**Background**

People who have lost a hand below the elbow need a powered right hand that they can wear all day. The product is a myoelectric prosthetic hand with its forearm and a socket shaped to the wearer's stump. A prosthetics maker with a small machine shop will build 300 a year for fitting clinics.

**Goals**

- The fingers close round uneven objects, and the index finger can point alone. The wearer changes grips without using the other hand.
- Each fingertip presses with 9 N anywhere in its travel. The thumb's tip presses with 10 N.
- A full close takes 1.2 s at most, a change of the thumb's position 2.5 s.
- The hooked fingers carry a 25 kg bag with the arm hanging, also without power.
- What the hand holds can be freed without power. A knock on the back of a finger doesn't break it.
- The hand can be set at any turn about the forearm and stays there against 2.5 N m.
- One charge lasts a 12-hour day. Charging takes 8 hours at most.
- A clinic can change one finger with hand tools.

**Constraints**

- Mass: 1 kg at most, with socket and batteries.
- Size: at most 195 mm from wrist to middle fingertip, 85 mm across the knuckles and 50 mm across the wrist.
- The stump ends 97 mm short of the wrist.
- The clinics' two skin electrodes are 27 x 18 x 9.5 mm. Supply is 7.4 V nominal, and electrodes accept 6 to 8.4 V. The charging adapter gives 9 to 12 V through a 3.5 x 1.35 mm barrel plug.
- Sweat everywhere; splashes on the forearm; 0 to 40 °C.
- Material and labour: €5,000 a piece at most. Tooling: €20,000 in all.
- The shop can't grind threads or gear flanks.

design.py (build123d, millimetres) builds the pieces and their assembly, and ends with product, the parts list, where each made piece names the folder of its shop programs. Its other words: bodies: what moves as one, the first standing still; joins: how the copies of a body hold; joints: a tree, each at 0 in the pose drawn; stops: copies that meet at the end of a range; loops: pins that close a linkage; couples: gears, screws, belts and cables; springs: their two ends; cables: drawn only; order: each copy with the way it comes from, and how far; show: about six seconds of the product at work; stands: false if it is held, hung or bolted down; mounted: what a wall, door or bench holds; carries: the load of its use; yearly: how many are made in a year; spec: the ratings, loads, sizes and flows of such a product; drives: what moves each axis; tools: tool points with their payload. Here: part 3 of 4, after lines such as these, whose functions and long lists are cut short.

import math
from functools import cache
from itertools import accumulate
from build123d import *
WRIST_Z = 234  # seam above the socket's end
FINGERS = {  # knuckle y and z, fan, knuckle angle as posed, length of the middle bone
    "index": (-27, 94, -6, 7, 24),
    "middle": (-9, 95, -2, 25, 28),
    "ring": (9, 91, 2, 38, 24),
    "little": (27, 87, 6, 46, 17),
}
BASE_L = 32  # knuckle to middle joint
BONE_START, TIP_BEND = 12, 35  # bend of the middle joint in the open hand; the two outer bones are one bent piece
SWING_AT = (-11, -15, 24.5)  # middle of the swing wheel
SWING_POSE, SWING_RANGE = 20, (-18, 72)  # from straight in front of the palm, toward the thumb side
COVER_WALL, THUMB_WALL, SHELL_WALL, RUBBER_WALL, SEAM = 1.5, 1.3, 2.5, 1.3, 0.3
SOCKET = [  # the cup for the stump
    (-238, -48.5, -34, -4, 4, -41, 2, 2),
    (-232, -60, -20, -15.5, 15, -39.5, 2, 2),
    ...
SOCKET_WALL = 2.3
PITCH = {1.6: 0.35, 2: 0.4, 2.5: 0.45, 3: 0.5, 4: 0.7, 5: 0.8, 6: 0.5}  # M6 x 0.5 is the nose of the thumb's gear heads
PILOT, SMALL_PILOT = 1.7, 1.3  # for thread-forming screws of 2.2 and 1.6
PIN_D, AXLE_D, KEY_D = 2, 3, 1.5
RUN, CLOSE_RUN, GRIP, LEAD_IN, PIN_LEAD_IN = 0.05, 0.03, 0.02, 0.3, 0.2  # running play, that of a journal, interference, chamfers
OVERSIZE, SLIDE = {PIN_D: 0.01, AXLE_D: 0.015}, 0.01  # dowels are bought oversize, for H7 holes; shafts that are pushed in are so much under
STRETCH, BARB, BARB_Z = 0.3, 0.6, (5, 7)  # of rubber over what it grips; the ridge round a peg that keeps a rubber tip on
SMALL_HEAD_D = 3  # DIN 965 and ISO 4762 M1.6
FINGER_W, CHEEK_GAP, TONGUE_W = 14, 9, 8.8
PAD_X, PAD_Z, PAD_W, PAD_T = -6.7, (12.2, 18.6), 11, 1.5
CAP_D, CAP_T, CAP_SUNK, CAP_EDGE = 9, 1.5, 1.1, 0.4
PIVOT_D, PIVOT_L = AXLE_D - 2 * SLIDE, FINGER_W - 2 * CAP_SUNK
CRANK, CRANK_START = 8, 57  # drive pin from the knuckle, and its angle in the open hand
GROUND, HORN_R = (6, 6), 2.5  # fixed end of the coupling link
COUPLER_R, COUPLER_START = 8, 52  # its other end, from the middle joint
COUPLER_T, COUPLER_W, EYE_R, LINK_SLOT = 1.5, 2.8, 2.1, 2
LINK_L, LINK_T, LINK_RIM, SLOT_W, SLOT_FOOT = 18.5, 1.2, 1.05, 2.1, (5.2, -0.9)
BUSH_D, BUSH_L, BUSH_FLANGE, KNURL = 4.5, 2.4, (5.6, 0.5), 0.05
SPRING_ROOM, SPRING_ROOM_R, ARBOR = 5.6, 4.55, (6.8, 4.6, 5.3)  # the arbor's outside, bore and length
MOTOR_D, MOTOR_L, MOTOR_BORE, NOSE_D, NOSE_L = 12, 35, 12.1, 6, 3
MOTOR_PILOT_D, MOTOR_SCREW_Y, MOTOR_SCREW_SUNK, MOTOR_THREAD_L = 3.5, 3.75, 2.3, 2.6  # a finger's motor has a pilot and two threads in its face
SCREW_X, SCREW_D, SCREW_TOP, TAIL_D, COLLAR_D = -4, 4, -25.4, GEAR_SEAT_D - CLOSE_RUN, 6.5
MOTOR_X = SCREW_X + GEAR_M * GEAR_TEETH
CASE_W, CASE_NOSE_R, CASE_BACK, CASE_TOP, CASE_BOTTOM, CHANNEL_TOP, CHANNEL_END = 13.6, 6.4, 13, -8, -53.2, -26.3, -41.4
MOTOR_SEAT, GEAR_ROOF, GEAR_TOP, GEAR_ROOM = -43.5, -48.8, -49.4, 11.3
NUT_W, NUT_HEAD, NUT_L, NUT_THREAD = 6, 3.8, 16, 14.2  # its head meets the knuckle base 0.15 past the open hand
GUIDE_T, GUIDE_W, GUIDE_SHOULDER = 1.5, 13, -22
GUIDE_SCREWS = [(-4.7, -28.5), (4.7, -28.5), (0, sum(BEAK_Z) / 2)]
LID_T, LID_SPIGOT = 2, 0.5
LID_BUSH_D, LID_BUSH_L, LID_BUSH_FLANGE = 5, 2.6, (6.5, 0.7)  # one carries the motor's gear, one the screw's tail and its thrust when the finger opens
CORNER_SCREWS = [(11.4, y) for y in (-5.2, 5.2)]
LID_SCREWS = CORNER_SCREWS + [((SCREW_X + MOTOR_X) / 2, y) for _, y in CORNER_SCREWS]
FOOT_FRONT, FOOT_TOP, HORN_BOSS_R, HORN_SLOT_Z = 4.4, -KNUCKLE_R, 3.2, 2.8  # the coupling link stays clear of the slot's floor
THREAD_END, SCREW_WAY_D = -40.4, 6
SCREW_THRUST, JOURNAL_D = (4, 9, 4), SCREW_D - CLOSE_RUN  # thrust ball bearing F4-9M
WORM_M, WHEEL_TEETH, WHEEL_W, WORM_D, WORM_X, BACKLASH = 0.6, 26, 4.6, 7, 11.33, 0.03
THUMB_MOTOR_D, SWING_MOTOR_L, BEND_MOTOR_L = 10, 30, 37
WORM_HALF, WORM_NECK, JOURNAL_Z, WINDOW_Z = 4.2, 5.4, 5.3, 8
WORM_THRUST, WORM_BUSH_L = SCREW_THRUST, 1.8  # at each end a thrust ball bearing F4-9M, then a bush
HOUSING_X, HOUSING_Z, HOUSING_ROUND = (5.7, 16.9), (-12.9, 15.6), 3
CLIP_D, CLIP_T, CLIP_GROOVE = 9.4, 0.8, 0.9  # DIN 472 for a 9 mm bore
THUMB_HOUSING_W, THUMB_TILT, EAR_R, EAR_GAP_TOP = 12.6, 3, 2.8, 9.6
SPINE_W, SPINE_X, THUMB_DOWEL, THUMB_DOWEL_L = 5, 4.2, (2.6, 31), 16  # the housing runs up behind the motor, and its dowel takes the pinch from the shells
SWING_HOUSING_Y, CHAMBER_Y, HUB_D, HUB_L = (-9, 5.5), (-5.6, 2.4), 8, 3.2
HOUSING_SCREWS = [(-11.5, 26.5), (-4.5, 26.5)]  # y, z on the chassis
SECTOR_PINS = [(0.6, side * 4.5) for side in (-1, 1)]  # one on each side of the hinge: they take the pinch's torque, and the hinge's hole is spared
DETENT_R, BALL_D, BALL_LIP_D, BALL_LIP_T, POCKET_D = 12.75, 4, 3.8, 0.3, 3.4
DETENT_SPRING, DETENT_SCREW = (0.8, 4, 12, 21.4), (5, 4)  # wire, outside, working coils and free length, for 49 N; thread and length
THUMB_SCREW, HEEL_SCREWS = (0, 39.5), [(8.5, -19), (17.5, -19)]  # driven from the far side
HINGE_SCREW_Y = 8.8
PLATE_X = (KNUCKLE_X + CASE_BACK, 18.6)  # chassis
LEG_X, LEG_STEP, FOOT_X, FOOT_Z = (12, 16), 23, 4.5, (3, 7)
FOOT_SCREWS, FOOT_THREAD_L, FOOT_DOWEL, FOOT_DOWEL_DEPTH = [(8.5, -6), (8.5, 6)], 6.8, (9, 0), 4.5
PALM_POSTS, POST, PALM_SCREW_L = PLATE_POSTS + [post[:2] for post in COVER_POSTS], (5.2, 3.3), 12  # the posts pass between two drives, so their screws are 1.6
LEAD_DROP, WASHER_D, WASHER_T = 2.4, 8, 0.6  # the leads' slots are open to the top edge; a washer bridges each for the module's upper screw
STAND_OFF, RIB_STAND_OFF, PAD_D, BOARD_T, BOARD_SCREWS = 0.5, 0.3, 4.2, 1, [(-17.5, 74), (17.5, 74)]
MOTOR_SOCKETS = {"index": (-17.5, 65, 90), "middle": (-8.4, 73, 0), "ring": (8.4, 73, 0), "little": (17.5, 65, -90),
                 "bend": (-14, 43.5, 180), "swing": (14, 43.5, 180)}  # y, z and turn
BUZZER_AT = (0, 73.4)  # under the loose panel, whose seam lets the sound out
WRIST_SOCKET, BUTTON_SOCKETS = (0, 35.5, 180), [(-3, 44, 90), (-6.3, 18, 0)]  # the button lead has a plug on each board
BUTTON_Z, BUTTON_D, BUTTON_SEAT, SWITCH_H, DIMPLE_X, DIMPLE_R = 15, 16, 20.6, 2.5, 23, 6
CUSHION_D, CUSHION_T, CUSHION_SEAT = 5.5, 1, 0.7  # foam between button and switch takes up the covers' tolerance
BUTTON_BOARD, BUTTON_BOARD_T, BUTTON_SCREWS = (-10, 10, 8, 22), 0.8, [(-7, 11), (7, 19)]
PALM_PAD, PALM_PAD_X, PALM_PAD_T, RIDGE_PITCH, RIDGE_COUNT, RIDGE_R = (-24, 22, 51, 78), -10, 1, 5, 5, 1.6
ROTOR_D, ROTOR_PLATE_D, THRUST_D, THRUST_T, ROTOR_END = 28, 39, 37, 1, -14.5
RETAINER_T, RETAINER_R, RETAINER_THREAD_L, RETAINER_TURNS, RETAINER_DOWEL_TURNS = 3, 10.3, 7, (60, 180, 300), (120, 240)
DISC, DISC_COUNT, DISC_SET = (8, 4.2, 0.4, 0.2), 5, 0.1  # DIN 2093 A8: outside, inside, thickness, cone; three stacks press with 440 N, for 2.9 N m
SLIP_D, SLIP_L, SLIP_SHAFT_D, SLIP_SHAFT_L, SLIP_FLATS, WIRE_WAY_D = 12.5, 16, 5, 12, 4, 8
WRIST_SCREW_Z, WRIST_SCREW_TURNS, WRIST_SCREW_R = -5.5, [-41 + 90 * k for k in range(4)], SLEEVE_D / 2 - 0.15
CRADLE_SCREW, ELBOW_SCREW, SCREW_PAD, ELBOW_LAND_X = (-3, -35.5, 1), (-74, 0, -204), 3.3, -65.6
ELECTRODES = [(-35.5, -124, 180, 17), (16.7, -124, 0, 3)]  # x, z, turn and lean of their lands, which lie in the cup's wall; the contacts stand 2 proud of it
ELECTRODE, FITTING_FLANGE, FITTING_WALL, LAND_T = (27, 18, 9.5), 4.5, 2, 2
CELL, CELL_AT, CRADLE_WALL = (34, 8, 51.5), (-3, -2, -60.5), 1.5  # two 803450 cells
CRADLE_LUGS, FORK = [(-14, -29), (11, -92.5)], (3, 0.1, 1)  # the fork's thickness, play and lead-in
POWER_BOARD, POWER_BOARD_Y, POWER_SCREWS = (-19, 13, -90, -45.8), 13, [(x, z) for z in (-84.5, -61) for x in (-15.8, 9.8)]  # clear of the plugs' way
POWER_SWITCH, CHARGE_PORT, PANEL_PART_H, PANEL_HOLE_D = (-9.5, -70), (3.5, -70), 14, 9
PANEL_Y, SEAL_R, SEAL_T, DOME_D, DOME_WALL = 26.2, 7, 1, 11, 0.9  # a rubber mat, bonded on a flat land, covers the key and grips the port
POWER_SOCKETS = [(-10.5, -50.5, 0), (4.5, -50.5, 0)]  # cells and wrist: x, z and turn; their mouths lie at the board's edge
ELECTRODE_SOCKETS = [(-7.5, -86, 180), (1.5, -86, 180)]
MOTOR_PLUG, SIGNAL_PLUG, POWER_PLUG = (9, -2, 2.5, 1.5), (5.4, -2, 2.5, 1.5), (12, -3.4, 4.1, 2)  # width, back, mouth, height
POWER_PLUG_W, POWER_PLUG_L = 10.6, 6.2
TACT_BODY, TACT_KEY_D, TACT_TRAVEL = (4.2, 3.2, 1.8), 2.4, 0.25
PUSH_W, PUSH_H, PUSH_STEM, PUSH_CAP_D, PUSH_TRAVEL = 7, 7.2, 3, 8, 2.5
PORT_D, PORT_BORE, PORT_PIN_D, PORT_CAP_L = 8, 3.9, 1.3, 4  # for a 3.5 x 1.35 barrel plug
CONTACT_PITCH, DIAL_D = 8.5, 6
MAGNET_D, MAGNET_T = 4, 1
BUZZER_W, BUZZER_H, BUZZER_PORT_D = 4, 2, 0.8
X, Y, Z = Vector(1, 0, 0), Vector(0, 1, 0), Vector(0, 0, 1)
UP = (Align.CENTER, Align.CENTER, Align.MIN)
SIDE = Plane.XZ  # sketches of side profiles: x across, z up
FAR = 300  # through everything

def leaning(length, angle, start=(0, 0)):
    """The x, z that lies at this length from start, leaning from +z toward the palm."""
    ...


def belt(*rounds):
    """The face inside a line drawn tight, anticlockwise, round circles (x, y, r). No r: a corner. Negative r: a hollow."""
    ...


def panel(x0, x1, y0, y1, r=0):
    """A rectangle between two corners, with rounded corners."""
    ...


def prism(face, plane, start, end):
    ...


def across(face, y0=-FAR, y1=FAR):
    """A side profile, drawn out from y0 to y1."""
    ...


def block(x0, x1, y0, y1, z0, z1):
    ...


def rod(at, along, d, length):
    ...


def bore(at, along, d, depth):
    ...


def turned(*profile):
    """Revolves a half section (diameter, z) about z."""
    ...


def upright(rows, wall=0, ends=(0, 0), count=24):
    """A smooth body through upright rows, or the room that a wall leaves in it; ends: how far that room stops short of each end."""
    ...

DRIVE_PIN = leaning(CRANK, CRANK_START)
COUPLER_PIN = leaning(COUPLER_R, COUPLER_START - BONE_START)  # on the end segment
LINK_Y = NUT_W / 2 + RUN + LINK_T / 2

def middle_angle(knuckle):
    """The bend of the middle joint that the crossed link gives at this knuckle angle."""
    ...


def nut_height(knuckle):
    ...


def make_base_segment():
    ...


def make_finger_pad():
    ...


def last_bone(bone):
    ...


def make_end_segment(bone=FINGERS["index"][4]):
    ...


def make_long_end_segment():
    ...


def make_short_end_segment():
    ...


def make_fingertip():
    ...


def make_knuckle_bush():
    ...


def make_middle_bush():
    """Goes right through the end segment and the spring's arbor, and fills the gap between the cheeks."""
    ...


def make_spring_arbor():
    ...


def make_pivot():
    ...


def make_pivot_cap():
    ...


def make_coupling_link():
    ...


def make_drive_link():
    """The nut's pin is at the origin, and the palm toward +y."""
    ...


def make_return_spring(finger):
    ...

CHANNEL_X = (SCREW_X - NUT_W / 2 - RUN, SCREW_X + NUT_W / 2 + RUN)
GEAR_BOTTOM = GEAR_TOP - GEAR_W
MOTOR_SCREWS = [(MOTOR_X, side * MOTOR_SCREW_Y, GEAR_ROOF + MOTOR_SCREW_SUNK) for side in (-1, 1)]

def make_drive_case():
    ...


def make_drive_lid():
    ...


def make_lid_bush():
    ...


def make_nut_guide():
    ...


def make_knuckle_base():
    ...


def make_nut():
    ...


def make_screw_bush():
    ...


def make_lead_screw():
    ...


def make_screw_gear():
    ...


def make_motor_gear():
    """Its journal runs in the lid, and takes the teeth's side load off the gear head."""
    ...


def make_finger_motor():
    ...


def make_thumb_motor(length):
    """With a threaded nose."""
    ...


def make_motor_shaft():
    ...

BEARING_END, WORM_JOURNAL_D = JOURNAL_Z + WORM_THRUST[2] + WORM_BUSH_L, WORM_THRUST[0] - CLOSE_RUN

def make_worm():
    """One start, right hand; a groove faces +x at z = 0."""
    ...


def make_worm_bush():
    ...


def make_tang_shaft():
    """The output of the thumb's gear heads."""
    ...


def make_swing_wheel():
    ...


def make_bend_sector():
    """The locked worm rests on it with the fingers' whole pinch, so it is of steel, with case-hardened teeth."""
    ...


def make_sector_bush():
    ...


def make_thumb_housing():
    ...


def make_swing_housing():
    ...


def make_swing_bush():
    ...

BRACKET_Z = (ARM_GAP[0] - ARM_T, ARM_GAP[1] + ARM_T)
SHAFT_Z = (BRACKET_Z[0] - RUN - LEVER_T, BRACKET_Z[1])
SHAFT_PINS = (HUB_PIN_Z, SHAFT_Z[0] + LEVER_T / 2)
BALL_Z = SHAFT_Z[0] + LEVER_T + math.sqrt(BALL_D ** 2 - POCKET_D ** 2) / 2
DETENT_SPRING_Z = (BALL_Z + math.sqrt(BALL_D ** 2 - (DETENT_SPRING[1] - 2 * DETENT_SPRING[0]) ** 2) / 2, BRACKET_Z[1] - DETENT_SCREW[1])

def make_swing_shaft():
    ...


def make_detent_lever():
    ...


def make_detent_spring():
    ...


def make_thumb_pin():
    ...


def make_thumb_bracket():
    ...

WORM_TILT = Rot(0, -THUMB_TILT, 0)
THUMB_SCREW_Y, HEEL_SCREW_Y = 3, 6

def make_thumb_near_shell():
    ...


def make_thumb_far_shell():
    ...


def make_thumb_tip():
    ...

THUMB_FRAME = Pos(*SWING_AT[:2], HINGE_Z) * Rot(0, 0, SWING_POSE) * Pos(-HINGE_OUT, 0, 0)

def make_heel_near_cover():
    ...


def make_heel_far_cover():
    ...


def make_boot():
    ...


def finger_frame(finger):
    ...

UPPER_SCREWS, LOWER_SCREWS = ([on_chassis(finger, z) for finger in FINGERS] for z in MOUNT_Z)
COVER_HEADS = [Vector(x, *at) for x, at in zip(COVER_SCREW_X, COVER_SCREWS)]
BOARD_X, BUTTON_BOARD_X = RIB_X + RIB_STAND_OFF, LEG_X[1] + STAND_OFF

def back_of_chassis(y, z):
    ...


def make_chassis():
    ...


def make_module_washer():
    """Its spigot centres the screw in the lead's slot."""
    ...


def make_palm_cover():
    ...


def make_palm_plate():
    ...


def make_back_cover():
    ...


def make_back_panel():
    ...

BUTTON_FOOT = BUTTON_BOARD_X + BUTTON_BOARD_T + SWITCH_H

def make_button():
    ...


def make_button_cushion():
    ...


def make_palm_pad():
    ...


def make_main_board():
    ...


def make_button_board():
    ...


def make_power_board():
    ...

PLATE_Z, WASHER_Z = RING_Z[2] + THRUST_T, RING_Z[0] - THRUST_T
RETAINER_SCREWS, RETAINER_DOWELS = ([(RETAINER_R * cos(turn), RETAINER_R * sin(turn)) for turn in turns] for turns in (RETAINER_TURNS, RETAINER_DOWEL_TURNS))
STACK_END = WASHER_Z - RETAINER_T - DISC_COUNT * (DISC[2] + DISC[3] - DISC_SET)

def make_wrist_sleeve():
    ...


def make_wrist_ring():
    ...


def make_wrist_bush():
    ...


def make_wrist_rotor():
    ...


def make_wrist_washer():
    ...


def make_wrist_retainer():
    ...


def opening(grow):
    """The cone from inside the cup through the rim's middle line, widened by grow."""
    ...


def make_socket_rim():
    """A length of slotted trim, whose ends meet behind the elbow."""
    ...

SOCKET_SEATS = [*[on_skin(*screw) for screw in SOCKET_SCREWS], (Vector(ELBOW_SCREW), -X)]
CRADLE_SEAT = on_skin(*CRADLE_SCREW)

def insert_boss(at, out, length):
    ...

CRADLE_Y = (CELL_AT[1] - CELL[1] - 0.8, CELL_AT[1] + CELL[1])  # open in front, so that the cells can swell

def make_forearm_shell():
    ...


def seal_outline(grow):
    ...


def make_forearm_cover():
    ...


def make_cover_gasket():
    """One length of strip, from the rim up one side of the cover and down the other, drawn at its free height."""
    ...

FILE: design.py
def make_panel_seal():
    """The key's dome is at the origin."""
    port, room = (CHARGE_PORT[0] - POWER_SWITCH[0], 0, 0), POWER_BOARD_Y + BOARD_T + PANEL_PART_H + 0.1 - PANEL_Y
    with BuildPart() as seal:
        with BuildSketch():
            add(Pos(-POWER_SWITCH[0], -POWER_SWITCH[1]) * seal_outline(0))
        extrude(amount=SEAL_T)
        Cone(DOME_D / 2 + 1.5 * DOME_WALL, PUSH_CAP_D / 2 + DOME_WALL, room + DOME_WALL, align=UP)
        Cone(DOME_D / 2, PUSH_CAP_D / 2 + 0.2, room, align=UP, mode=Mode.SUBTRACT)
        bore(port, Z, PORT_D - 2 * STRETCH, SEAL_T)
    return seal.part


def electrode_frame(x, z, turn, lean):
    """The outer face of an electrode's land: z points outward, x up the arm."""
    return Pos(x, 0, z) * Rot(0, 0, turn) * Rot(0, 90 - lean, 0) * Rot(0, 0, 180)


def electrode_outline(grow):
    return panel(-ELECTRODE[0] / 2 - grow, ELECTRODE[0] / 2 + grow, -ELECTRODE[1] / 2 - grow, ELECTRODE[1] / 2 + grow, 4 + grow)


def land_form(land, *sections):
    """A body through outlines (grow, z) round an electrode."""
    return electrode_frame(*land) * Solid.make_loft([Pos(0, 0, z) * electrode_outline(grow).outer_wire() for grow, z in sections], ruled=True)


def make_inner_socket():
    flat = FITTING_FLANGE + SEAM
    with BuildPart() as room:
        add(upright(SOCKET, SOCKET_WALL, (SOCKET_WALL, SOCKET_WALL)))
        for land in ELECTRODES:  # a flat land, sunk into the wall and ramped to it all round
            add(land_form(land, (flat, -LAND_T), (flat + 8, 4 - LAND_T)), mode=Mode.SUBTRACT)
            add(land_form(land, (flat, -LAND_T), (flat + 1, -0.5 - LAND_T), (flat + 4, -4.2 - LAND_T), (flat + 4, -10), (0, -16)))
        add(block(-FAR, ELBOW_LAND_X, -FAR, FAR, -FAR, FAR), mode=Mode.SUBTRACT)  # a flat land covers the elbow screw's insert
    with BuildPart() as socket:
        add(upright(SOCKET))
        for land in ELECTRODES:
            add(land_form(land, (flat + 0.6, 0), (flat + 2.2, -0.9), (flat + 6, -5.4), (flat + 6, -8), (0, -16)))
        for seat, length in zip(SOCKET_SEATS, (5.6, 9, 4.8, 4.8)):
            insert_boss(*seat, length)
        add(room.part, mode=Mode.SUBTRACT)
        add(opening(0), mode=Mode.SUBTRACT)
        for land in ELECTRODES:
            add(land_form(land, (FITTING_WALL + 1.8, 0), (FITTING_WALL + 1.8, 15)), mode=Mode.SUBTRACT)
            add(land_form(land, (FITTING_WALL, -6), (FITTING_WALL, 1)), mode=Mode.SUBTRACT)
    return socket.part


FITTING_Z = (-LAND_T - 1.6, 1.6)


def make_electrode_fitting():
    with BuildPart() as fitting:
        for z, grow in ((-LAND_T, FITTING_FLANGE), (-LAND_T - 0.4, FITTING_FLANGE), (FITTING_Z[0], 0.5)):  # its flange feathers out
            with BuildSketch(Plane.XY.offset(z)):
                add(electrode_outline(grow))
        loft(ruled=True)
        add(prism(electrode_outline(FITTING_WALL), Plane.XY, -LAND_T, 0))
        add(prism(electrode_outline(FITTING_WALL + 1.2), Plane.XY, 0, FITTING_Z[1]))
        add(prism(electrode_outline(-STRETCH), Plane.XY, -10, 10), mode=Mode.SUBTRACT)
    return fitting.part


ANCHOR_Z = ROTOR_END - SLIP_SHAFT_L


def make_cell_cradle():
    x, _, z = CELL_AT
    x0, x1, z0, z1, (y0, y1), wall = x - CELL[0] / 2 - 0.5, x + CELL[0] / 2 + 0.5, z - CELL[2] / 2 - 0.5, z + CELL[2] / 2 + 1.5, CRADLE_Y, CRADLE_WALL
    fork_t, play, lead_in = FORK
    half = SLIP_FLATS / 2 + play
    with BuildPart() as cradle:
        add(block(x0 - wall, x1 + wall, y0 + 3, y1 + wall, z0 - wall, z1 + wall))
        add(block(x0, x1, y0, y1, z0, z1), mode=Mode.SUBTRACT)
        for lug_x, lug_z in CRADLE_LUGS:
            add(across(belt((lug_x, lug_z, 3), (lug_x, (z0 if lug_z < z else z1), 3)), y1, y1 + wall))
            bore((lug_x, y1, lug_z), Y, 2.4, wall)
        add(block(-5.5, 5.5, -6.5, -4.5, z1 + wall, ANCHOR_Z + fork_t))
        add(block(-5.5, 5.5, -6.5, 3.5, ANCHOR_Z, ANCHOR_Z + fork_t))  # a fork keeps the slip ring's shaft from turning; it is open toward the cover, so that the lead lifts out
        with BuildSketch(SIDE.offset(3.2)):
            Polygon((-half, ANCHOR_Z), (half, ANCHOR_Z), (half, ANCHOR_Z + fork_t - lead_in), (half + lead_in, ANCHOR_Z + fork_t), (-half - lead_in, ANCHOR_Z + fork_t),
                    (-half, ANCHOR_Z + fork_t - lead_in), align=None)
        extrude(amount=-10, mode=Mode.SUBTRACT)
        for px, pz in POWER_SCREWS:
            add(rod((px, y1 + wall, pz), Y, 5, POWER_BOARD_Y - y1 - wall))
            bore((px, POWER_BOARD_Y, pz), -Y, PILOT, 6)
        insert_boss(*CRADLE_SEAT, CRADLE_SEAT[0].Y - SCREW_PAD - y1 - wall)
        add(block(x - 12, x - 5, y0, y1 + wall, z1 - 5, z1), mode=Mode.SUBTRACT)  # way for the cells' lead
    return cradle.part


# ================================================================ bought parts
def screw(head, d, length, drive_d, drive_depth, sides=6):
    """head: its half section (diameter, z), from the top down to the shank."""
    top = head[0][1]
    with BuildPart() as part:
        turned((0, top), *head, (d, d / 10 - length), (0.8 * d, -length), (0, -length))
        with BuildSketch(Plane.XY.offset(top)):
            if sides == 6:
                RegularPolygon(drive_d / 2, 6, major_radius=False)
            else:
                Rectangle(drive_d, drive_d / 4)
                Rectangle(drive_d / 4, drive_d)
        extrude(amount=-drive_depth, mode=Mode.SUBTRACT)
    return part.part


def make_countersunk_screw(d, length):
    """ISO 10642."""
    return screw([(2.24 * d, 0), (d, -0.62 * d)], d, length, 0.65 * d, 0.38 * d)


def make_small_screw(length):
    """DIN 965 M1.6."""
    return screw([(SMALL_HEAD_D, 0), (1.6, -0.7)], 1.6, length, 1.6, 0.6, 4)


def make_cap_screw(d, length):
    """ISO 4762."""
    head, key = {1.6: (SMALL_HEAD_D, 1.5), 3: (5.5, 2.5)}[d]
    return screw([(head - 0.3, d), (head, d - 0.2), (head, 0), (d, 0)], d, length, key, 0.55 * d)


def make_pan_screw(d, length):
    """ISO 7045 M2, or 2.2 mm thread-forming."""
    head, high = {2: (4, 1.6), 2.2: (4.2, 1.8)}[d]
    return screw([(0.6 * head, high), (head, high / 2), (head, 0), (d, 0)], d, length, 2, 1, 4)


def make_button_screw(d, length):
    """ISO 7380."""
    return screw([(0.8 * d, 0.55 * d), (1.5 * d, 0.36 * d), (1.9 * d, 0.1 * d), (1.9 * d, 0), (d, 0)], d, length, 2.5, 0.33 * d)


def make_set_screw(d, length):
    """ISO 4026."""
    return screw([(d, 0)], d, length, d / 2, 0.4 * d)


def make_ball():
    with BuildPart() as ball:
        Sphere(BALL_D / 2)
    return ball.part


def make_dowel(d, length):
    with BuildPart() as pin:
        Cylinder((d + OVERSIZE[d]) / 2, length, align=UP)
        chamfer(pin.edges().filter_by(GeomType.CIRCLE), d / 10)
    return pin.part


def make_spring_pin():
    """ISO 8752 1.5 x 8, as it sits in its hole."""
    with BuildPart() as pin:
        turned((0.9, 0), (1.2, 0), (KEY_D, -0.35), (KEY_D, -7.65), (1.2, -8), (0.9, -8))
        add(block(-0.09, 0.09, -KEY_D, 0, -8, 0), mode=Mode.SUBTRACT)
    return pin.part


def make_thrust_washer(size):
    """The shaft washer of a thrust ball bearing, on z = 0."""
    d, outside, high = size
    with BuildPart() as washer:
        turned((d + 0.3, 0), (outside - 0.5, 0), (outside - 0.2, 0.15), (outside - 0.2, 0.3 * high), (d, 0.3 * high), (d, 0.15))
    return washer.part


def make_thrust_race(size):
    """Its caged balls, as one ring, and its housing washer."""
    d, outside, high = size
    pitch, low, under = (d + outside) / 2, 0.3 * high, 0.7 * high
    with BuildPart() as race:
        turned((pitch - 0.8, low), (pitch + 0.8, low), (outside - 0.6, high / 2), (pitch + 0.8, under), (outside - SLIDE, under), (outside - SLIDE, high - 0.15), (outside - 0.3, high),
               (d + 0.2, high), (d + 0.2, under), (pitch - 0.8, under), (d + 0.6, high / 2))
    return race.part


def make_circlip():
    with BuildPart() as clip:
        with BuildSketch():
            Circle(CLIP_D / 2)
            with Locations((0, -0.25)):
                Circle(CLIP_D / 2 - 0.9, mode=Mode.SUBTRACT)
            with Locations((-2.2, -2.6), (2.2, -2.6)):
                Circle(1.1)
                Circle(0.5, mode=Mode.SUBTRACT)
            Rectangle(2.4, CLIP_D, align=(Align.CENTER, Align.MAX), mode=Mode.SUBTRACT)
        extrude(amount=CLIP_T)
    return clip.part


def make_disc_stack():
    """Disc springs in series, drawn free and as one piece."""
    outside, inside, thick, cone = DISC
    high = thick + cone
    with BuildPart() as stack:
        for k in range(DISC_COUNT):
            low, top = (outside, inside)[::-1 if k % 2 else 1]
            turned((low, k * high - 0.01), (top, k * high + cone), (top, (k + 1) * high + 0.01), (low, k * high + thick))
    return stack.part


def make_insert():
    with BuildPart() as insert:
        turned((3, 0), (4, 0), (4, -4), (3, -4))
    return insert.part


def make_magnet():
    with BuildPart() as magnet:
        Cylinder(MAGNET_D / 2, MAGNET_T, align=UP)
        chamfer(magnet.edges().filter_by(GeomType.CIRCLE), 0.15)
    return magnet.part


def make_slip_ring():
    with BuildPart() as capsule:
        turned((SLIP_SHAFT_D + 0.1, 0), (SLIP_D - 0.02, 0), (SLIP_D - 0.02, SLIP_L - 0.3), (SLIP_D - 0.6, SLIP_L), (0, SLIP_L), (0, SLIP_L - 2), (8.1, SLIP_L - 2), (8.1, 2),
               (SLIP_SHAFT_D + 0.1, 2))
    return capsule.part


def make_slip_ring_shaft():
    d = SLIP_SHAFT_D
    with BuildPart() as shaft:
        turned((0, -SLIP_SHAFT_L), (d - 2, -SLIP_SHAFT_L), (d, 1 - SLIP_SHAFT_L), (d, 2.05), (8, 2.05), (8, SLIP_L - 2.05), (0, SLIP_L - 2.05))
        for side in (-1, 1):
            with Locations((side * (SLIP_FLATS + d) / 2, 0, -SLIP_SHAFT_L)):
                Box(d, d, 5, align=UP, mode=Mode.SUBTRACT)
    return shaft.part


def make_cell():
    width, thick, length = CELL
    with BuildPart() as cell:
        with Locations((0, 0, -2.25)):
            Box(width, thick, length - 4.5)
        fillet(cell.edges().filter_by(Axis.Z), 0.3 * thick)
        with Locations((0, 0, length / 2 - 2.25)):
            Box(width - 1.5, 3.6, 4.5)  # protection board
    return cell.part


def make_electrode():
    skin, back = FITTING_Z[0], FITTING_Z[0] + ELECTRODE[2] - 1
    with BuildPart() as electrode:
        add(prism(electrode_outline(0), Plane.XY, skin, back))
        with BuildSketch(Plane.XY.offset(skin)):  # three skin contacts
            with GridLocations(CONTACT_PITCH, 1, 3, 1):
                RectangleRounded(5, 12, 1.5)
        extrude(amount=-0.5)
        add(rod((-6, 0, back), Z, DIAL_D, 0.5))  # gain dial
        add(block(5, 10, -3, 3, back, back + 0.5))  # its lead's plug
    return electrode.part


def plug_outline(size, play):
    width, back, mouth, _ = size
    return belt((0.7 - width / 2 - play, back + 0.9 - play), (width / 2 - 1.5 + play, back + 0.9 - play), (width / 2 - 0.7 + play, back + 1.7), (width / 2 - 0.7 + play, mouth - 0.4 + play), (0.7 - width / 2 - play, mouth - 0.4 + play))


def make_socket(size):
    """A low board socket; its plug is pressed in from above, keyed by a cut corner, and the lead leaves toward +y."""
    width, back, mouth, high = size
    with BuildPart() as socket:
        add(block(-width / 2, width / 2, back, mouth, 0, high))
        add(prism(plug_outline(size, 0), Plane.XY, 0.3, high), mode=Mode.SUBTRACT)
        add(block(1.2 - width / 2, width / 2 - 1.2, 0, mouth, high - 0.8, high), mode=Mode.SUBTRACT)
    return socket.part


def make_plug(size):
    with BuildPart() as plug:
        add(prism(plug_outline(size, 0.01), Plane.XY, 0.3, size[3]))
    return plug.part


def make_buzzer():
    with BuildPart() as buzzer:
        Box(BUZZER_W, BUZZER_W, BUZZER_H, align=UP)
        bore((0, 0, BUZZER_H), -Z, BUZZER_PORT_D, BUZZER_H / 4)
    return buzzer.part


def make_power_socket():
    """Its plug slides in along the board, from +y; a rib on one side keys it."""
    width, back, mouth, high = POWER_PLUG
    with BuildPart() as socket:
        add(block(-width / 2, width / 2, back, mouth, 0, high))
        add(make_power_plug(0), mode=Mode.SUBTRACT)
    return socket.part


def make_power_plug(play=0.01):
    _, _, mouth, high = POWER_PLUG
    half = POWER_PLUG_W / 2 + play
    with BuildPart() as plug:
        add(block(-half, half, mouth - POWER_PLUG_L, mouth, 0.2 - play, high - 0.25 + play))
        add(block(half - 0.8, half, mouth - POWER_PLUG_L, mouth, 0, 0.8 - play), mode=Mode.SUBTRACT)
    return plug.part


def make_tact_switch():
    length, width, high = TACT_BODY
    with BuildPart() as switch:
        Box(length, width, high, align=UP)
        bore((0, 0, high), -Z, TACT_KEY_D + RUN, 0.3)
        bore((0, 0, high - 0.3), -Z, TACT_KEY_D + 0.4, 0.4 + TACT_TRAVEL)
    return switch.part


def make_tact_key():
    lip = TACT_BODY[2] - 0.3
    with BuildPart() as key:
        turned((0, lip - 0.4), (TACT_KEY_D + 0.35, lip - 0.4), (TACT_KEY_D + 0.35, lip), (TACT_KEY_D, lip), (TACT_KEY_D, SWITCH_H), (0, SWITCH_H))
    return key.part


def make_power_switch():
    stem = PUSH_STEM / 2 + RUN
    with BuildPart() as switch:
        Box(PUSH_W, PUSH_W, PUSH_H, align=UP)
        add(block(-stem, stem, -stem, stem, PUSH_H - 0.7, PUSH_H), mode=Mode.SUBTRACT)
        add(block(-stem - 0.5, stem + 0.5, -stem - 0.5, stem + 0.5, PUSH_H - 1.7 - PUSH_TRAVEL, PUSH_H - 0.7), mode=Mode.SUBTRACT)
    return switch.part


def make_power_key():
    stem, cap = PUSH_STEM / 2, PUSH_H + PUSH_TRAVEL + 0.2
    with BuildPart() as key:
        add(block(-stem - 0.5, stem + 0.5, -stem - 0.5, stem + 0.5, PUSH_H - 1.7, PUSH_H - 0.7))
        add(block(-stem, stem, -stem, stem, PUSH_H - 0.7, cap))
        add(rod((0, 0, cap), Z, PUSH_CAP_D, PANEL_PART_H - cap))
        fillet(key.edges().sort_by(Axis.Z)[-1], 0.5)
    return key.part


def make_charge_port():
    with BuildPart() as port:
        turned((0, 0), (PORT_D, 0), (PORT_D, PANEL_PART_H), (PORT_BORE, PANEL_PART_H), (PORT_BORE, 4.5), (PORT_PIN_D, 4.5), (PORT_PIN_D, PANEL_PART_H - 1.5), (0, PANEL_PART_H - 1))
    return port.part


def make_port_cap():
    tight, hollow, brim = PORT_BORE + 2 * STRETCH, PORT_PIN_D + 0.3, PORT_D + 1.5
    with BuildPart() as cap:
        turned((hollow, -PORT_CAP_L), (PORT_BORE - 0.3, -PORT_CAP_L), (tight, 1 - PORT_CAP_L), (tight, 0), (brim, 0), (brim, 0.7), (PORT_D, 1.2), (0, 1.2), (0, 0), (hollow, 0))
    return cap.part


# ================================================================ places
HAND = Pos(0, 0, WRIST_Z)


def facing(frame, at, along, x_dir=None):
    """A place in a frame, with its z along the given way."""
    return frame * Plane(at, z_dir=along, x_dir=x_dir).location


def sideways(frame, at, y, side=1):
    """A place on a cross axis at x, z, with its z toward that side."""
    return facing(frame, (at[0], y, at[1]), Y * side, X)


def linking(frame, start, end, y, side=1):
    return facing(frame, (start[0], y, start[1]), Y * side, (end[0] - start[0], 0, end[1] - start[1]))


POSES = [FINGERS[finger][3] for finger in FINGERS]
KNUCKLES = [HAND * finger_frame(finger) for finger in FINGERS]
BASES = [at * Rot(0, -pose, 0) for at, pose in zip(KNUCKLES, POSES)]
MIDDLES = [at * Pos(0, 0, BASE_L) for at in BASES]
ENDS = [at * Rot(0, -middle_angle(pose), 0) for at, pose in zip(MIDDLES, POSES)]
TIPS = [at * last_bone(FINGERS[finger][4]) for at, finger in zip(ENDS, FINGERS)]
NUTS = [at * Pos(SCREW_X, 0, nut_height(pose)) for at, pose in zip(KNUCKLES, POSES)]
COUPLERS = [linking(at, GROUND, leaning(COUPLER_R, COUPLER_START - BONE_START + pose + middle_angle(pose), leaning(BASE_L, pose)), -COUPLER_T / 2) for at, pose in zip(KNUCKLES, POSES)]
DRIVE_LINKS = [linking(at, (SCREW_X, nut_height(pose)), leaning(CRANK, CRANK_START + pose), side * LINK_Y + LINK_T / 2, -1) for at, pose in zip(KNUCKLES, POSES) for side in (-1, 1)]
FINGER_MOTORS = [at * Pos(MOTOR_X, 0, MOTOR_SEAT) for at in KNUCKLES]
SCREW_BEARINGS = [at * Pos(SCREW_X, 0, GEAR_ROOF) for at in KNUCKLES]
PIVOT_Y = PIVOT_L / 2
MODULE_HEADS = [(PLATE_X[1] + WASHER_T, y, z) for y, z in UPPER_SCREWS] + [(back_of_chassis(y, z), y, z) for y, z in LOWER_SCREWS]

HINGE = HAND * THUMB_FRAME
SWING_AXIS = HAND * Pos(SWING_AT) * Rot(0, 0, SWING_POSE)
DETENT = SWING_AXIS * Pos(-DETENT_R, 0, 0)
WORM_DRIVES = [HAND * Pos(SWING_AT) * Rot(-90, 0, 0), HINGE * WORM_TILT]  # swing, bend
WORMS = [at * Pos(WORM_X, 0, 0) * Rot(0, 0, 180 + turn * WHEEL_TEETH) for at, turn in zip(WORM_DRIVES, (-SWING_POSE, THUMB_TILT))]
THUMB_MOTORS = [at * Pos(0, 0, HOUSING_Z[1]) for at in WORMS]
WORM_BEARINGS = [facing(at, Z * side * JOURNAL_Z, Z * side) for at in WORMS for side in (1, -1)]

MAIN_TOP, BUTTON_TOP = (facing(HAND, (x, 0, 0), X, Y) for x in (BOARD_X + BOARD_T, BUTTON_BOARD_X + BUTTON_BOARD_T))
POWER_TOP = facing(HAND, (0, POWER_BOARD_Y + BOARD_T, 0), Y, -X)
MOTOR_PLUGS = [MAIN_TOP * Pos(y, z) * Rot(0, 0, turn) for y, z, turn in MOTOR_SOCKETS.values()]
POWER_PLUGS = [MAIN_TOP * Pos(*WRIST_SOCKET[:2]) * Rot(0, 0, WRIST_SOCKET[2])] + [POWER_TOP * Pos(-x, z) * Rot(0, 0, turn) for x, z, turn in POWER_SOCKETS]
SIGNAL_PLUGS = [top * Pos(y, z) * Rot(0, 0, turn) for top, (y, z, turn) in zip((MAIN_TOP, BUTTON_TOP), BUTTON_SOCKETS)] + [POWER_TOP * Pos(-x, z) * Rot(0, 0, turn) for x, z, turn in ELECTRODE_SOCKETS]
TACT = BUTTON_TOP * Pos(0, BUTTON_Z)
PUSH, PORT = (POWER_TOP * Pos(-x, z) for x, z in (POWER_SWITCH, CHARGE_PORT))
LANDS = [HAND * electrode_frame(*land) for land in ELECTRODES]
WRIST_SCREWS = [facing(HAND * Rot(0, 0, turn), (WRIST_SCREW_R, 0, WRIST_SCREW_Z), X) for turn in WRIST_SCREW_TURNS]
SKIN_SCREWS = [facing(HAND, at - out * 0.4, out, Z) for at, out in [*SOCKET_SEATS, CRADLE_SEAT]]
ON_COVER_HEADS = [facing(HAND, head, X) for head in COVER_HEADS]


def copies(piece, places):
    return [at * piece for at in places]


if __name__ == "__main__":
    assembly = Compound(children=[
        HAND * make_forearm_shell(),  # Forearm shell-1
        HAND * make_forearm_cover(),  # Forearm cover-1
        HAND * make_cover_gasket(),  # Cover gasket-1
        facing(HAND, (POWER_SWITCH[0], PANEL_Y, POWER_SWITCH[1]), Y, X) * make_panel_seal(),  # Panel seal-1
        HAND * make_inner_socket(),  # Inner socket-1
        HAND * make_socket_rim(),  # Socket rim-1
        *copies(make_electrode_fitting(), LANDS),  # Electrode fitting
        *copies(make_electrode(), LANDS),  # Electrode
        *copies(make_insert(), [at * Pos(0, 0, 0.4 - SCREW_PAD) for at in SKIN_SCREWS]),  # Insert
        *copies(make_countersunk_screw(3, 6), SKIN_SCREWS),  # Socket screw
        HAND * make_cell_cradle(),  # Cell cradle-1
        *copies(make_pan_screw(2.2, 9.5), [sideways(HAND, at, CRADLE_Y[1] + CRADLE_WALL) for at in CRADLE_LUGS]),  # Cradle screw
        *copies(make_cell(), [HAND * Pos(CELL_AT) * Pos(0, side * CELL[1] / 2, 0) for side in (1, -1)]),  # Cell
        POWER_TOP * Pos(0, 0, -BOARD_T) * make_power_board(),  # Power board-1
        *copies(make_pan_screw(2.2, 6.5), [POWER_TOP * Pos(-x, z) for x, z in POWER_SCREWS]),  # Power board screw
        PUSH * make_power_switch(),  # Power switch-1
        PUSH * make_power_key(),  # Power key-1
        PORT * make_charge_port(),  # Charge port-1
        PORT * Pos(0, 0, PANEL_PART_H) * make_port_cap(),  # Port cap-1
        HAND * make_wrist_ring(),  # Wrist ring-1
        HAND * make_wrist_sleeve(),  # Wrist sleeve-1
        *copies(make_countersunk_screw(2, 5), WRIST_SCREWS),  # Wrist screw
        HAND * make_wrist_bush(),  # Wrist bush-1
        HAND * make_wrist_rotor(),  # Wrist rotor-1
        HAND * Pos(0, 0, WASHER_Z) * make_wrist_washer(),  # Wrist washer-1
        HAND * Pos(0, 0, WASHER_Z) * make_wrist_retainer(),  # Wrist retainer-1
        *copies(make_dowel(PIN_D, 8), [facing(HAND, (x, y, ROTOR_END + FOOT_DOWEL_DEPTH), -Z) for x, y in RETAINER_DOWELS]),  # Retainer dowel
        *copies(make_disc_stack(), [facing(HAND, (x, y, WASHER_Z - RETAINER_T + DISC_COUNT * DISC_SET / 2), -Z) for x, y in RETAINER_SCREWS]),  # Friction spring
        *copies(make_button_screw(4, 12), [facing(HAND, (x, y, STACK_END), -Z) for x, y in RETAINER_SCREWS]),  # Retainer screw
        HAND * Pos(0, 0, ROTOR_END) * make_slip_ring(),  # Slip ring-1
        HAND * Pos(0, 0, ROTOR_END) * make_slip_ring_shaft(),  # Slip ring shaft-1
        HAND * make_chassis(),  # Chassis-1
        HAND * Pos(*FOOT_DOWEL, FOOT_Z[0] - FOOT_DOWEL_DEPTH) * make_dowel(PIN_D, 8),  # Foot dowel-1
        *copies(make_cap_screw(3, 10), [HAND * Pos(x, y, FOOT_Z[1]) for x, y in FOOT_SCREWS]),  # Foot screw
        *copies(make_module_washer(), [facing(HAND, (PLATE_X[1], y, z), X) for y, z in UPPER_SCREWS]),  # Module washer
        *copies(make_countersunk_screw(2, 6), [facing(HAND, at, X) for at in MODULE_HEADS]),  # Module screw
        *copies(make_drive_case(), KNUCKLES),  # Drive case
        *copies(make_drive_lid(), [at * Pos(0, 0, CASE_BOTTOM) for at in KNUCKLES]),  # Drive lid
        *copies(make_small_screw(5), [facing(at, (x, y, CASE_BOTTOM - LID_T), -Z) for at in KNUCKLES for x, y in LID_SCREWS]),  # Lid screw
        *copies(make_lid_bush(), [facing(at, (x, 0, CASE_BOTTOM + LID_BUSH_FLANGE[1]), -Z) for at in KNUCKLES for x in (SCREW_X, MOTOR_X)]),  # Lid bush
        *copies(make_nut_guide(), [facing(at, (CHANNEL_X[0], 0, 0), -X, Z) for at in KNUCKLES]),  # Nut guide
        *copies(make_small_screw(5), [facing(at, (CHANNEL_X[0] - GUIDE_T, y, z), -X) for at in KNUCKLES for y, z in GUIDE_SCREWS]),  # Guide screw
        *copies(make_finger_motor(), FINGER_MOTORS),  # Finger motor
        *copies(make_cap_screw(1.6, 5), [facing(at, head, -Z) for at in KNUCKLES for head in MOTOR_SCREWS]),  # Motor screw
        *copies(make_motor_shaft(), FINGER_MOTORS),  # Finger motor shaft
        *copies(make_motor_gear(), [at * Pos(0, 0, GEAR_BOTTOM - MOTOR_SEAT) for at in FINGER_MOTORS]),  # Motor gear
        *copies(make_screw_gear(), [at * Pos(SCREW_X, 0, GEAR_BOTTOM) for at in KNUCKLES]),  # Screw gear
        *copies(make_lead_screw(), [at * Pos(SCREW_X, 0, 0) for at in KNUCKLES]),  # Lead screw
        *copies(make_thrust_washer(SCREW_THRUST), SCREW_BEARINGS),  # Screw thrust washer
        *copies(make_thrust_race(SCREW_THRUST), SCREW_BEARINGS),  # Screw thrust race
        *copies(make_screw_bush(), [at * Pos(0, 0, SCREW_THRUST[2]) for at in SCREW_BEARINGS]),  # Screw bush
        *copies(make_nut(), NUTS),  # Nut
        *copies(make_dowel(PIN_D, 10), [sideways(at, (0, 0), -5) for at in NUTS]),  # Nut pin
        *copies(make_drive_link(), DRIVE_LINKS),  # Drive link
        *copies(make_knuckle_base(), KNUCKLES),  # Knuckle base
        *copies(make_cap_screw(1.6, 8), [at * Pos(x, y, FOOT_TOP) for at in KNUCKLES for x, y in CORNER_SCREWS]),  # Knuckle screw
        *copies(make_dowel(AXLE_D, FINGER_W), [sideways(at, (0, 0), -FINGER_W / 2) for at in KNUCKLES]),  # Knuckle pin
        *copies(make_dowel(PIN_D, 8), [sideways(at, GROUND, -4) for at in KNUCKLES]),  # Horn pin
        *copies(make_base_segment(), BASES),  # Base segment
        *copies(make_knuckle_bush(), [sideways(at, (0, 0), side * (CHEEK_GAP / 2 + BUSH_L), -side) for at in BASES for side in (-1, 1)]),  # Knuckle bush
        *copies(make_dowel(PIN_D, FINGER_W), [sideways(at, DRIVE_PIN, -FINGER_W / 2) for at in BASES]),  # Drive pin
        *copies(make_finger_pad(), [facing(at, (PAD_X, 0, sum(PAD_Z) / 2), -X, Z) for at in BASES]),  # Finger pad
        *copies(make_pivot(), [sideways(at, (0, 0), PIVOT_Y, -1) for at in MIDDLES]),  # Pivot
        *copies(make_pivot_cap(), [sideways(at, (0, 0), -PIVOT_Y, -1) for at in MIDDLES]),  # Pivot cap
        *copies(make_countersunk_screw(2, 5), [sideways(at, (0, 0), -PIVOT_Y - CAP_T, -1) for at in MIDDLES]),  # Pivot screw
        *copies(make_coupling_link(), COUPLERS),  # Coupling link
        *copies(make_dowel(PIN_D, 8), [sideways(at, COUPLER_PIN, -4) for at in ENDS]),  # Coupling pin
        *copies(make_middle_bush(), [sideways(at, (0, 0), -TONGUE_W / 2) for at in ENDS]),  # Middle bush
        *copies(make_spring_arbor(), [sideways(at, (0, 0), -ARBOR[2] / 2) for at in ENDS]),  # Spring arbor
        *copies(make_end_segment(), ENDS[::2]),  # End segment

        ENDS[1] * make_long_end_segment(),  # Long end segment-1
        ENDS[3] * make_short_end_segment(),  # Short end segment-1
        *copies(make_fingertip(), TIPS),  # Fingertip
        MIDDLES[0] * make_return_spring("index"),  # Index spring-1
        MIDDLES[1] * make_return_spring("middle"),  # Middle spring-1
        MIDDLES[2] * make_return_spring("ring"),  # Ring spring-1
        MIDDLES[3] * make_return_spring("little"),  # Little spring-1
        WORM_DRIVES[0] * make_swing_housing(),  # Swing housing-1
        *copies(make_countersunk_screw(2.5, 12), [facing(HAND, (PLATE_X[1], y, z), X) for y, z in HOUSING_SCREWS]),  # Housing screw
        *copies(make_swing_bush(), [sideways(WORM_DRIVES[0], (0, 0), y + side * RUN, side) for y, side in zip(CHAMBER_Y, (-1, 1))]),  # Swing bush
        SWING_AXIS * make_swing_wheel(),  # Swing wheel-1
        SWING_AXIS * make_swing_shaft(),  # Swing shaft-1
        *copies(make_spring_pin(), [sideways(SWING_AXIS, (0, z), 4) for z in SHAFT_PINS]),  # Shaft pin
        SWING_AXIS * Pos(0, 0, SHAFT_Z[0]) * make_detent_lever(),  # Detent lever-1
        DETENT * Pos(0, 0, BALL_Z) * make_ball(),  # Detent ball-1
        DETENT * Pos(0, 0, DETENT_SPRING_Z[0]) * make_detent_spring(),  # Detent spring-1
        DETENT * Pos(0, 0, BRACKET_Z[1]) * make_set_screw(*DETENT_SCREW),  # Detent screw-1
        *copies(make_worm(), WORMS),  # Worm
        *copies(make_thrust_washer(WORM_THRUST), WORM_BEARINGS),  # Worm thrust washer
        *copies(make_thrust_race(WORM_THRUST), WORM_BEARINGS),  # Worm thrust race
        *copies(make_worm_bush(), [at * Pos(0, 0, WORM_THRUST[2]) for at in WORM_BEARINGS]),  # Worm bush
        *copies(make_circlip(), [at * Pos(WORM_X, 0, -BEARING_END - CLIP_T) for at in WORM_DRIVES]),  # Circlip
        THUMB_MOTORS[0] * make_thumb_motor(SWING_MOTOR_L),  # Swing motor-1
        THUMB_MOTORS[0] * make_tang_shaft(),  # Swing motor shaft-1
        THUMB_MOTORS[1] * make_thumb_motor(BEND_MOTOR_L),  # Bend motor-1
        THUMB_MOTORS[1] * make_tang_shaft(),  # Bend motor shaft-1
        HINGE * make_thumb_bracket(),  # Thumb bracket-1
        sideways(HINGE, (0, 0), 0, -1) * make_bend_sector(),  # Bend sector-1
        sideways(HINGE, (0, 0), WHEEL_W / 2, -1) * make_sector_bush(),  # Sector bush-1
        *copies(make_spring_pin(), [sideways(HINGE, at, 4) for at in SECTOR_PINS]),  # Sector pin
        WORM_DRIVES[1] * make_thumb_housing(),  # Thumb housing-1
        sideways(HINGE, (0, 0), 0) * make_thumb_pin(),  # Thumb pin-1
        sideways(WORM_DRIVES[1], THUMB_DOWEL, -THUMB_DOWEL_L / 2) * make_dowel(AXLE_D, THUMB_DOWEL_L),  # Thumb dowel-1
        HINGE * make_thumb_near_shell(),  # Thumb near shell-1
        HINGE * make_thumb_far_shell(),  # Thumb far shell-1
        *copies(make_countersunk_screw(2, 6), [sideways(HINGE, (0, 0), side * HINGE_SCREW_Y, side) for side in (-1, 1)]),  # Hinge screw
        sideways(HINGE, THUMB_SCREW, THUMB_SCREW_Y) * make_pan_screw(2.2, 9.5),  # Thumb screw-1
        HINGE * make_thumb_tip(),  # Thumb tip-1
        HINGE * make_heel_near_cover(),  # Heel near cover-1
        HINGE * make_heel_far_cover(),  # Heel far cover-1
        *copies(make_pan_screw(2.2, 16), [sideways(HINGE, at, HEEL_SCREW_Y) for at in HEEL_SCREWS]),  # Heel screw
        HAND * make_boot(),  # Boot-1
        HAND * make_palm_cover(),  # Palm cover-1
        HAND * make_palm_plate(),  # Palm plate-1
        *copies(make_small_screw(PALM_SCREW_L), [facing(HAND, (back_of_chassis(y, z), y, z), X) for y, z in PALM_POSTS]),  # Palm screw
        facing(HAND, (PALM_PAD_X, sum(PALM_PAD[:2]) / 2, sum(PALM_PAD[2:]) / 2), -X, Z) * make_palm_pad(),  # Palm pad-1
        MAIN_TOP * Pos(0, 0, -BOARD_T) * make_main_board(),  # Main board-1
        BUTTON_TOP * Pos(0, 0, -BUTTON_BOARD_T) * make_button_board(),  # Button board-1
        *copies(make_pan_screw(2, 4), [MAIN_TOP * Pos(at) for at in BOARD_SCREWS] + [BUTTON_TOP * Pos(at) for at in BUTTON_SCREWS]),  # Board screw
        *copies(make_socket(MOTOR_PLUG), MOTOR_PLUGS),  # Motor socket
        *copies(make_plug(MOTOR_PLUG), MOTOR_PLUGS),  # Motor plug
        *copies(make_power_socket(), POWER_PLUGS),  # Power socket
        *copies(make_power_plug(), POWER_PLUGS),  # Power plug
        *copies(make_socket(SIGNAL_PLUG), SIGNAL_PLUGS),  # Signal socket
        *copies(make_plug(SIGNAL_PLUG), SIGNAL_PLUGS),  # Signal plug
        MAIN_TOP * Pos(*BUZZER_AT) * make_buzzer(),  # Buzzer-1
        TACT * make_tact_switch(),  # Grip switch-1
        TACT * make_tact_key(),  # Grip switch key-1
        HAND * make_button(),  # Button-1
        facing(HAND, (BUTTON_FOOT + CUSHION_SEAT, 0, BUTTON_Z), -X) * make_button_cushion(),  # Button cushion-1
        HAND * make_back_cover(),  # Back cover-1
        *copies(make_countersunk_screw(2, 6), ON_COVER_HEADS),  # Cover screw
        *copies(make_magnet(), ON_COVER_HEADS),  # Magnet
        HAND * make_back_panel(),  # Back panel-1
    ])


# ================================================================ product
def point(frame, *at):
    return [round(v, 3) for v in (frame * Pos(*at or (0, 0, 0))).position]


def heading(frame, way):
    return [round(v, 4) for v in (frame * Pos(Vector(way).normalized())).position - frame.position]


def every(name, count, start=1):
    return [f"{name}-{n}" for n in range(start, start + count)]


def hinge(name, on, moves, frame, axis, span=None, **more):
    return {"name": name, "type": "hinge", "on": on, "moves": moves, "at": point(frame), "axis": heading(frame, axis), **({"range": span} if span else {}), **more}


def put(names, frame=None, way=Z, travel=0):
    return {"put": [names] if isinstance(names, str) else names, **({"from": heading(frame, way), "travel": travel} if travel else {})}


def moves(name, *legs):
    """A way in of several straight legs (frame, way, length), from the place outward."""
    return {"put": [name], "path": [[round(v * length, 3) for v in heading(frame, way)] for frame, way, length in legs]}


def group(name, *steps):
    return {"group": name, "steps": list(steps)}


def lead(d, finish, *runs):
    """runs: body, frame, and points (x, y, z, direction) in that frame."""
    return {"d": d, "finish": finish, "through": [[body, point(frame, *p[:3]), heading(frame, p[3])] for body, frame, *points in runs for p in points]}


def thread(male, d, start, end):
    return {"male": male, "d": d, "pitch": PITCH[d], "from": list(start), "to": list(end)}


def made(name, material, finish, **more):
    return {name: {"folder": name.lower().replace(" ", "_"), "material": material, "finish": finish, **more}}


def bought(names, what, **more):
    return {name: {"bought": what, **more} for name in names.split(", ")}


def dowels(names, d, length):
    return bought(names, f"hardened dowel pin ISO 8734 {d} x {length}, {OVERSIZE[d]} oversize", material="hardened steel, 60 HRC", finish="ground steel", grams=round(0.006 * d * d * length, 2))


def thrust_bearing(kind, n):
    return [f"{kind} thrust washer-{n}", f"{kind} thrust race-{n}"]


GLOSS, ALLOY, ANODISED, STAINLESS, BRONZE, ACETAL = "gloss black paint", "aluminium 7075-T6", "black anodised", "stainless steel 303", "phosphor bronze", "acetal (POM)"
PINNED_ALLOY, STRIP, GEAR_STEEL = "aluminium 6061-T6", "stainless spring steel 301", "case-hardening steel 16MnCr5"  # 6061 doesn't crack round a pressed pin in sweat
FINGER_MOTOR = ("coreless DC gear motor 12 x 35, 7.4 V, 19500 rpm, 3.65 ohm, held to 1.25 A and 4.5 mN m, 25:1 steel planetary head on ball bearings, "
                "for 140 mN m, 200 briefly and 20 N across its shaft, with encoder and flat lead")
BEND_MOTOR = ("coreless DC gear motor 10 x 37, 7.4 V, 19500 rpm, 3.65 ohm, held to 0.83 A and 3 mN m, 50:1 steel planetary head of three stages, "
              "for 100 mN m and 150 briefly, with encoder and flat lead")
SWING_MOTOR = ("coreless DC gear motor 10 x 30, 7.4 V, 15000 rpm, 0.5 A and 2.3 mN m at stall, 64:1 steel planetary head of three stages, "
               "for 100 mN m and 150 briefly, with encoder and flat lead")
NOSE = [thread(True, NOSE_D, (0, 0, 0), (0, 0, -NOSE_L))]
MOTOR_FACE = [thread(False, 1.6, (0, side * MOTOR_SCREW_Y, 0), (0, side * MOTOR_SCREW_Y, MOTOR_THREAD_L)) for side in (-1, 1)]
THRUST_BEARING = "thrust ball bearing F4-9M, 4 x 9 x 4, 640 N static"
SLIP_RING = "capsule slip ring 12.5 x 16, 2 ways of 5 A and 2 of 2 A"
GRIP_SWITCH, POWER_KEY = "tactile switch 4.2 x 3.2 x 2.5, surface mount, 1.6 N", "PCB latching push switch 7 x 7, 30 V 0.1 A, round cap"

pieces = {
    **{k: v for name in ("Forearm shell", "Forearm cover", "Back cover", "Back panel", "Palm cover", "Palm plate", "Button", "Thumb near shell", "Thumb far shell",
                         "Heel near cover", "Heel far cover", "End segment", "Long end segment", "Short end segment") for k, v in made(name, "PA12", GLOSS).items()},
    **made("Inner socket", "PA12", "black plastic"),
    **made("Cell cradle", "PA12", "grey plastic"),
    **made("Electrode fitting", "silicone", "black rubber"),
    **made("Panel seal", "rubber NBR", "black rubber"),
    **made("Boot", "silicone", "gloss black rubber"),  # 40 Shore A; its folds open with the swing, and its wall hardly stretches
    **made("Fingertip", "silicone", "gloss black rubber"),
    **made("Thumb tip", "silicone", "gloss black rubber"),
    **made("Palm pad", "rubber NBR", "black rubber"),
    **made("Finger pad", "rubber NBR", "black rubber"),
    **made("Button cushion", "foam", "black foam"),
    **made("Chassis", ALLOY, ANODISED),
    **made("Drive case", ALLOY, ANODISED),
    **made("Drive lid", ALLOY, ANODISED),
    **made("Module washer", STAINLESS, "stainless steel"),
    **made("Base segment", PINNED_ALLOY, ANODISED),
    **made("Knuckle base", PINNED_ALLOY, "aluminium"),
    **made("Swing housing", ALLOY, ANODISED),
    **made("Thumb housing", PINNED_ALLOY, ANODISED),
    **made("Thumb bracket", ALLOY, ANODISED),
    **made("Wrist ring", ALLOY, "aluminium"),
    **made("Wrist sleeve", ALLOY, ANODISED),
    **made("Wrist rotor", ALLOY, ANODISED),
    **made("Wrist retainer", ALLOY, ANODISED),
    **made("Wrist bush", ACETAL, "black plastic"),
    **made("Wrist washer", ACETAL, "white plastic"),
    **made("Spring arbor", ACETAL, "black plastic"),
    **made("Nut guide", STRIP, "stainless steel"),
    **made("Motor gear", "steel C45", "blackened steel"),
    **made("Screw gear", "steel C45", "blackened steel"),
    **made("Worm", "stainless steel 420", "stainless steel"),
    **made("Lead screw", STAINLESS, "stainless steel", threads=[thread(True, SCREW_D, (0, 0, SCREW_TOP), (0, 0, THREAD_END))]),
    **made("Nut", BRONZE, "bronze", threads=[thread(False, SCREW_D, (0, 0, -NUT_L), (0, 0, NUT_THREAD - NUT_L))]),
    **made("Swing wheel", BRONZE, "bronze"),
    **made("Bend sector", GEAR_STEEL, "blackened steel"),  # manganese phosphate holds the grease on its flanks, against scuffing and rust
    **made("Sector bush", BRONZE, "bronze"),
    **made("Detent lever", GEAR_STEEL, "blackened steel"),
    **made("Detent spring", "spring steel", "zinc steel"),
    **made("Screw bush", BRONZE, "bronze"),
    **made("Lid bush", BRONZE, "bronze"),
    **made("Worm bush", BRONZE, "bronze"),
    **made("Swing bush", BRONZE, "bronze"),
    **made("Knuckle bush", BRONZE, "bronze"),
    **made("Middle bush", BRONZE, "bronze"),  # knurled, as it sits in nylon
    **made("Swing shaft", STAINLESS, "stainless steel"),
    **made("Thumb pin", STAINLESS, "stainless steel"),
    **made("Pivot", STAINLESS, "stainless steel"),
    **made("Pivot cap", STAINLESS, "stainless steel"),
    **made("Drive link", STRIP, "stainless steel"),
    **made("Coupling link", STRIP, "stainless steel"),
    **{k: v for finger in FINGERS for k, v in made(f"{finger.title()} spring", "spring steel", "zinc steel", flexible=True).items()},  # one part, drawn as each finger winds it
    **made("Main board", "FR4", "green"),
    **made("Button board", "FR4", "green"),
    **made("Power board", "FR4", "green"),
    **bought("Finger motor", FINGER_MOTOR, material="steel", finish="steel", grams=19.7, threads=MOTOR_FACE),
    **bought("Finger motor shaft", FINGER_MOTOR, material="steel", finish="steel", grams=0.3),
    **bought("Bend motor", BEND_MOTOR, material="steel", finish="steel", grams=16.7, threads=NOSE),
    **bought("Bend motor shaft", BEND_MOTOR, material="steel", finish="steel", grams=0.3),
    **bought("Swing motor", SWING_MOTOR, material="steel", finish="steel", grams=12.2, threads=NOSE),
    **bought("Swing motor shaft", SWING_MOTOR, material="steel", finish="steel", grams=0.3),
    **bought("Screw thrust washer, Worm thrust washer", THRUST_BEARING, material="bearing steel", finish="ground steel", grams=0.4),
    **bought("Screw thrust race, Worm thrust race", THRUST_BEARING, material="bearing steel", finish="ground steel", grams=0.7),
    **bought("Circlip", "bore circlip DIN 472 9 x 0.8, groove 9.4 x 0.9", material="spring steel", finish="blackened spring steel", grams=0.15, flexible=True),
    **bought("Friction spring", "stack of five disc springs DIN 2093 A, 8 x 4.2 x 0.4, 210 N", material="stainless spring steel", finish="stainless steel", grams=0.55, flexible=True),
    **bought("Detent ball", f"BALL {BALL_D}"),
    **bought("Socket rim", "silicone edge trim, 6.6 round, for an edge of 2 to 2.5, sold by the metre, 292 long", material="silicone", finish="gloss black rubber", grams=10),
    **bought("Cover gasket", "self-adhesive closed-cell sponge strip 1.2 x 1.5, sold by the metre, 515 long", material="EPDM foam", finish="black foam", grams=0.2),
    **bought("Port cap", "silicone sealing cap for a 3.5 x 1.35 barrel socket", material="silicone", finish="black rubber", grams=0.15),
    **bought("Slip ring", SLIP_RING, material="POM, gold contacts", finish="black plastic", grams=4),
    **bought("Slip ring shaft", SLIP_RING, material="POM, gold contacts", finish="black plastic", grams=1),
    **bought("Cell", "high-rate lithium polymer pouch cell 8 x 34 x 51.5, 3.7 V, 1300 mAh, 6.5 A, with protection board and thermistor", material="foil pouch, lithium polymer", finish="silver foil", grams=28),
    **bought("Electrode", "myoelectric electrode 27 x 18 x 9.5, titanium contacts, 6 to 8.4 V, 1 mA", material="ABS, titanium", finish="dark grey plastic", grams=4.5),
    **bought("Grip switch", GRIP_SWITCH, material="PA66", finish="steel", grams=0.05),
    **bought("Grip switch key", GRIP_SWITCH, material="PA66", finish="black plastic", grams=0.02),
    **bought("Buzzer", "magnetic buzzer 4 x 4 x 2, surface mount, 3 V 60 mA", material="LCP", finish="black plastic", grams=0.1),
    **bought("Power switch", POWER_KEY, material="PA66", finish="black plastic", grams=0.6),
    **bought("Power key", POWER_KEY, material="POM", finish="black plastic", grams=0.3),
    **bought("Charge port", "upright DC barrel socket 3.5 x 1.35, for boards, 12 V 1 A", material="PBT, brass", finish="black plastic", grams=1.2),
    **{k: v for kind, size in (("Motor", "1.2 mm pitch, 6 ways, 2 A"), ("Signal", "1.2 mm pitch, 3 ways, 2 A"), ("Power", "2 mm pitch, 4 ways, 5.5 A")) for half in ("socket", "plug")
       for k, v in bought(f"{kind} {half}", f"keyed wire-to-board {half}, {size}", material="LCP, brass", finish="black plastic" if half == "socket" else "white plastic", grams=0.1).items()},
    **bought("Lid screw, Guide screw", "countersunk screw DIN 965 M1.6 x 5", material="stainless steel", finish="stainless steel", grams=0.1, threads=[thread(True, 1.6, (0, 0, -0.7), (0, 0, -5))]),
    **bought("Motor screw", "ISO4762 M1.6x5"),
    **bought("Pivot screw", "ISO10642 M2x5", finish="stainless steel"),
    **bought("Wrist screw", "ISO10642 M2x5", finish="blackened steel"),
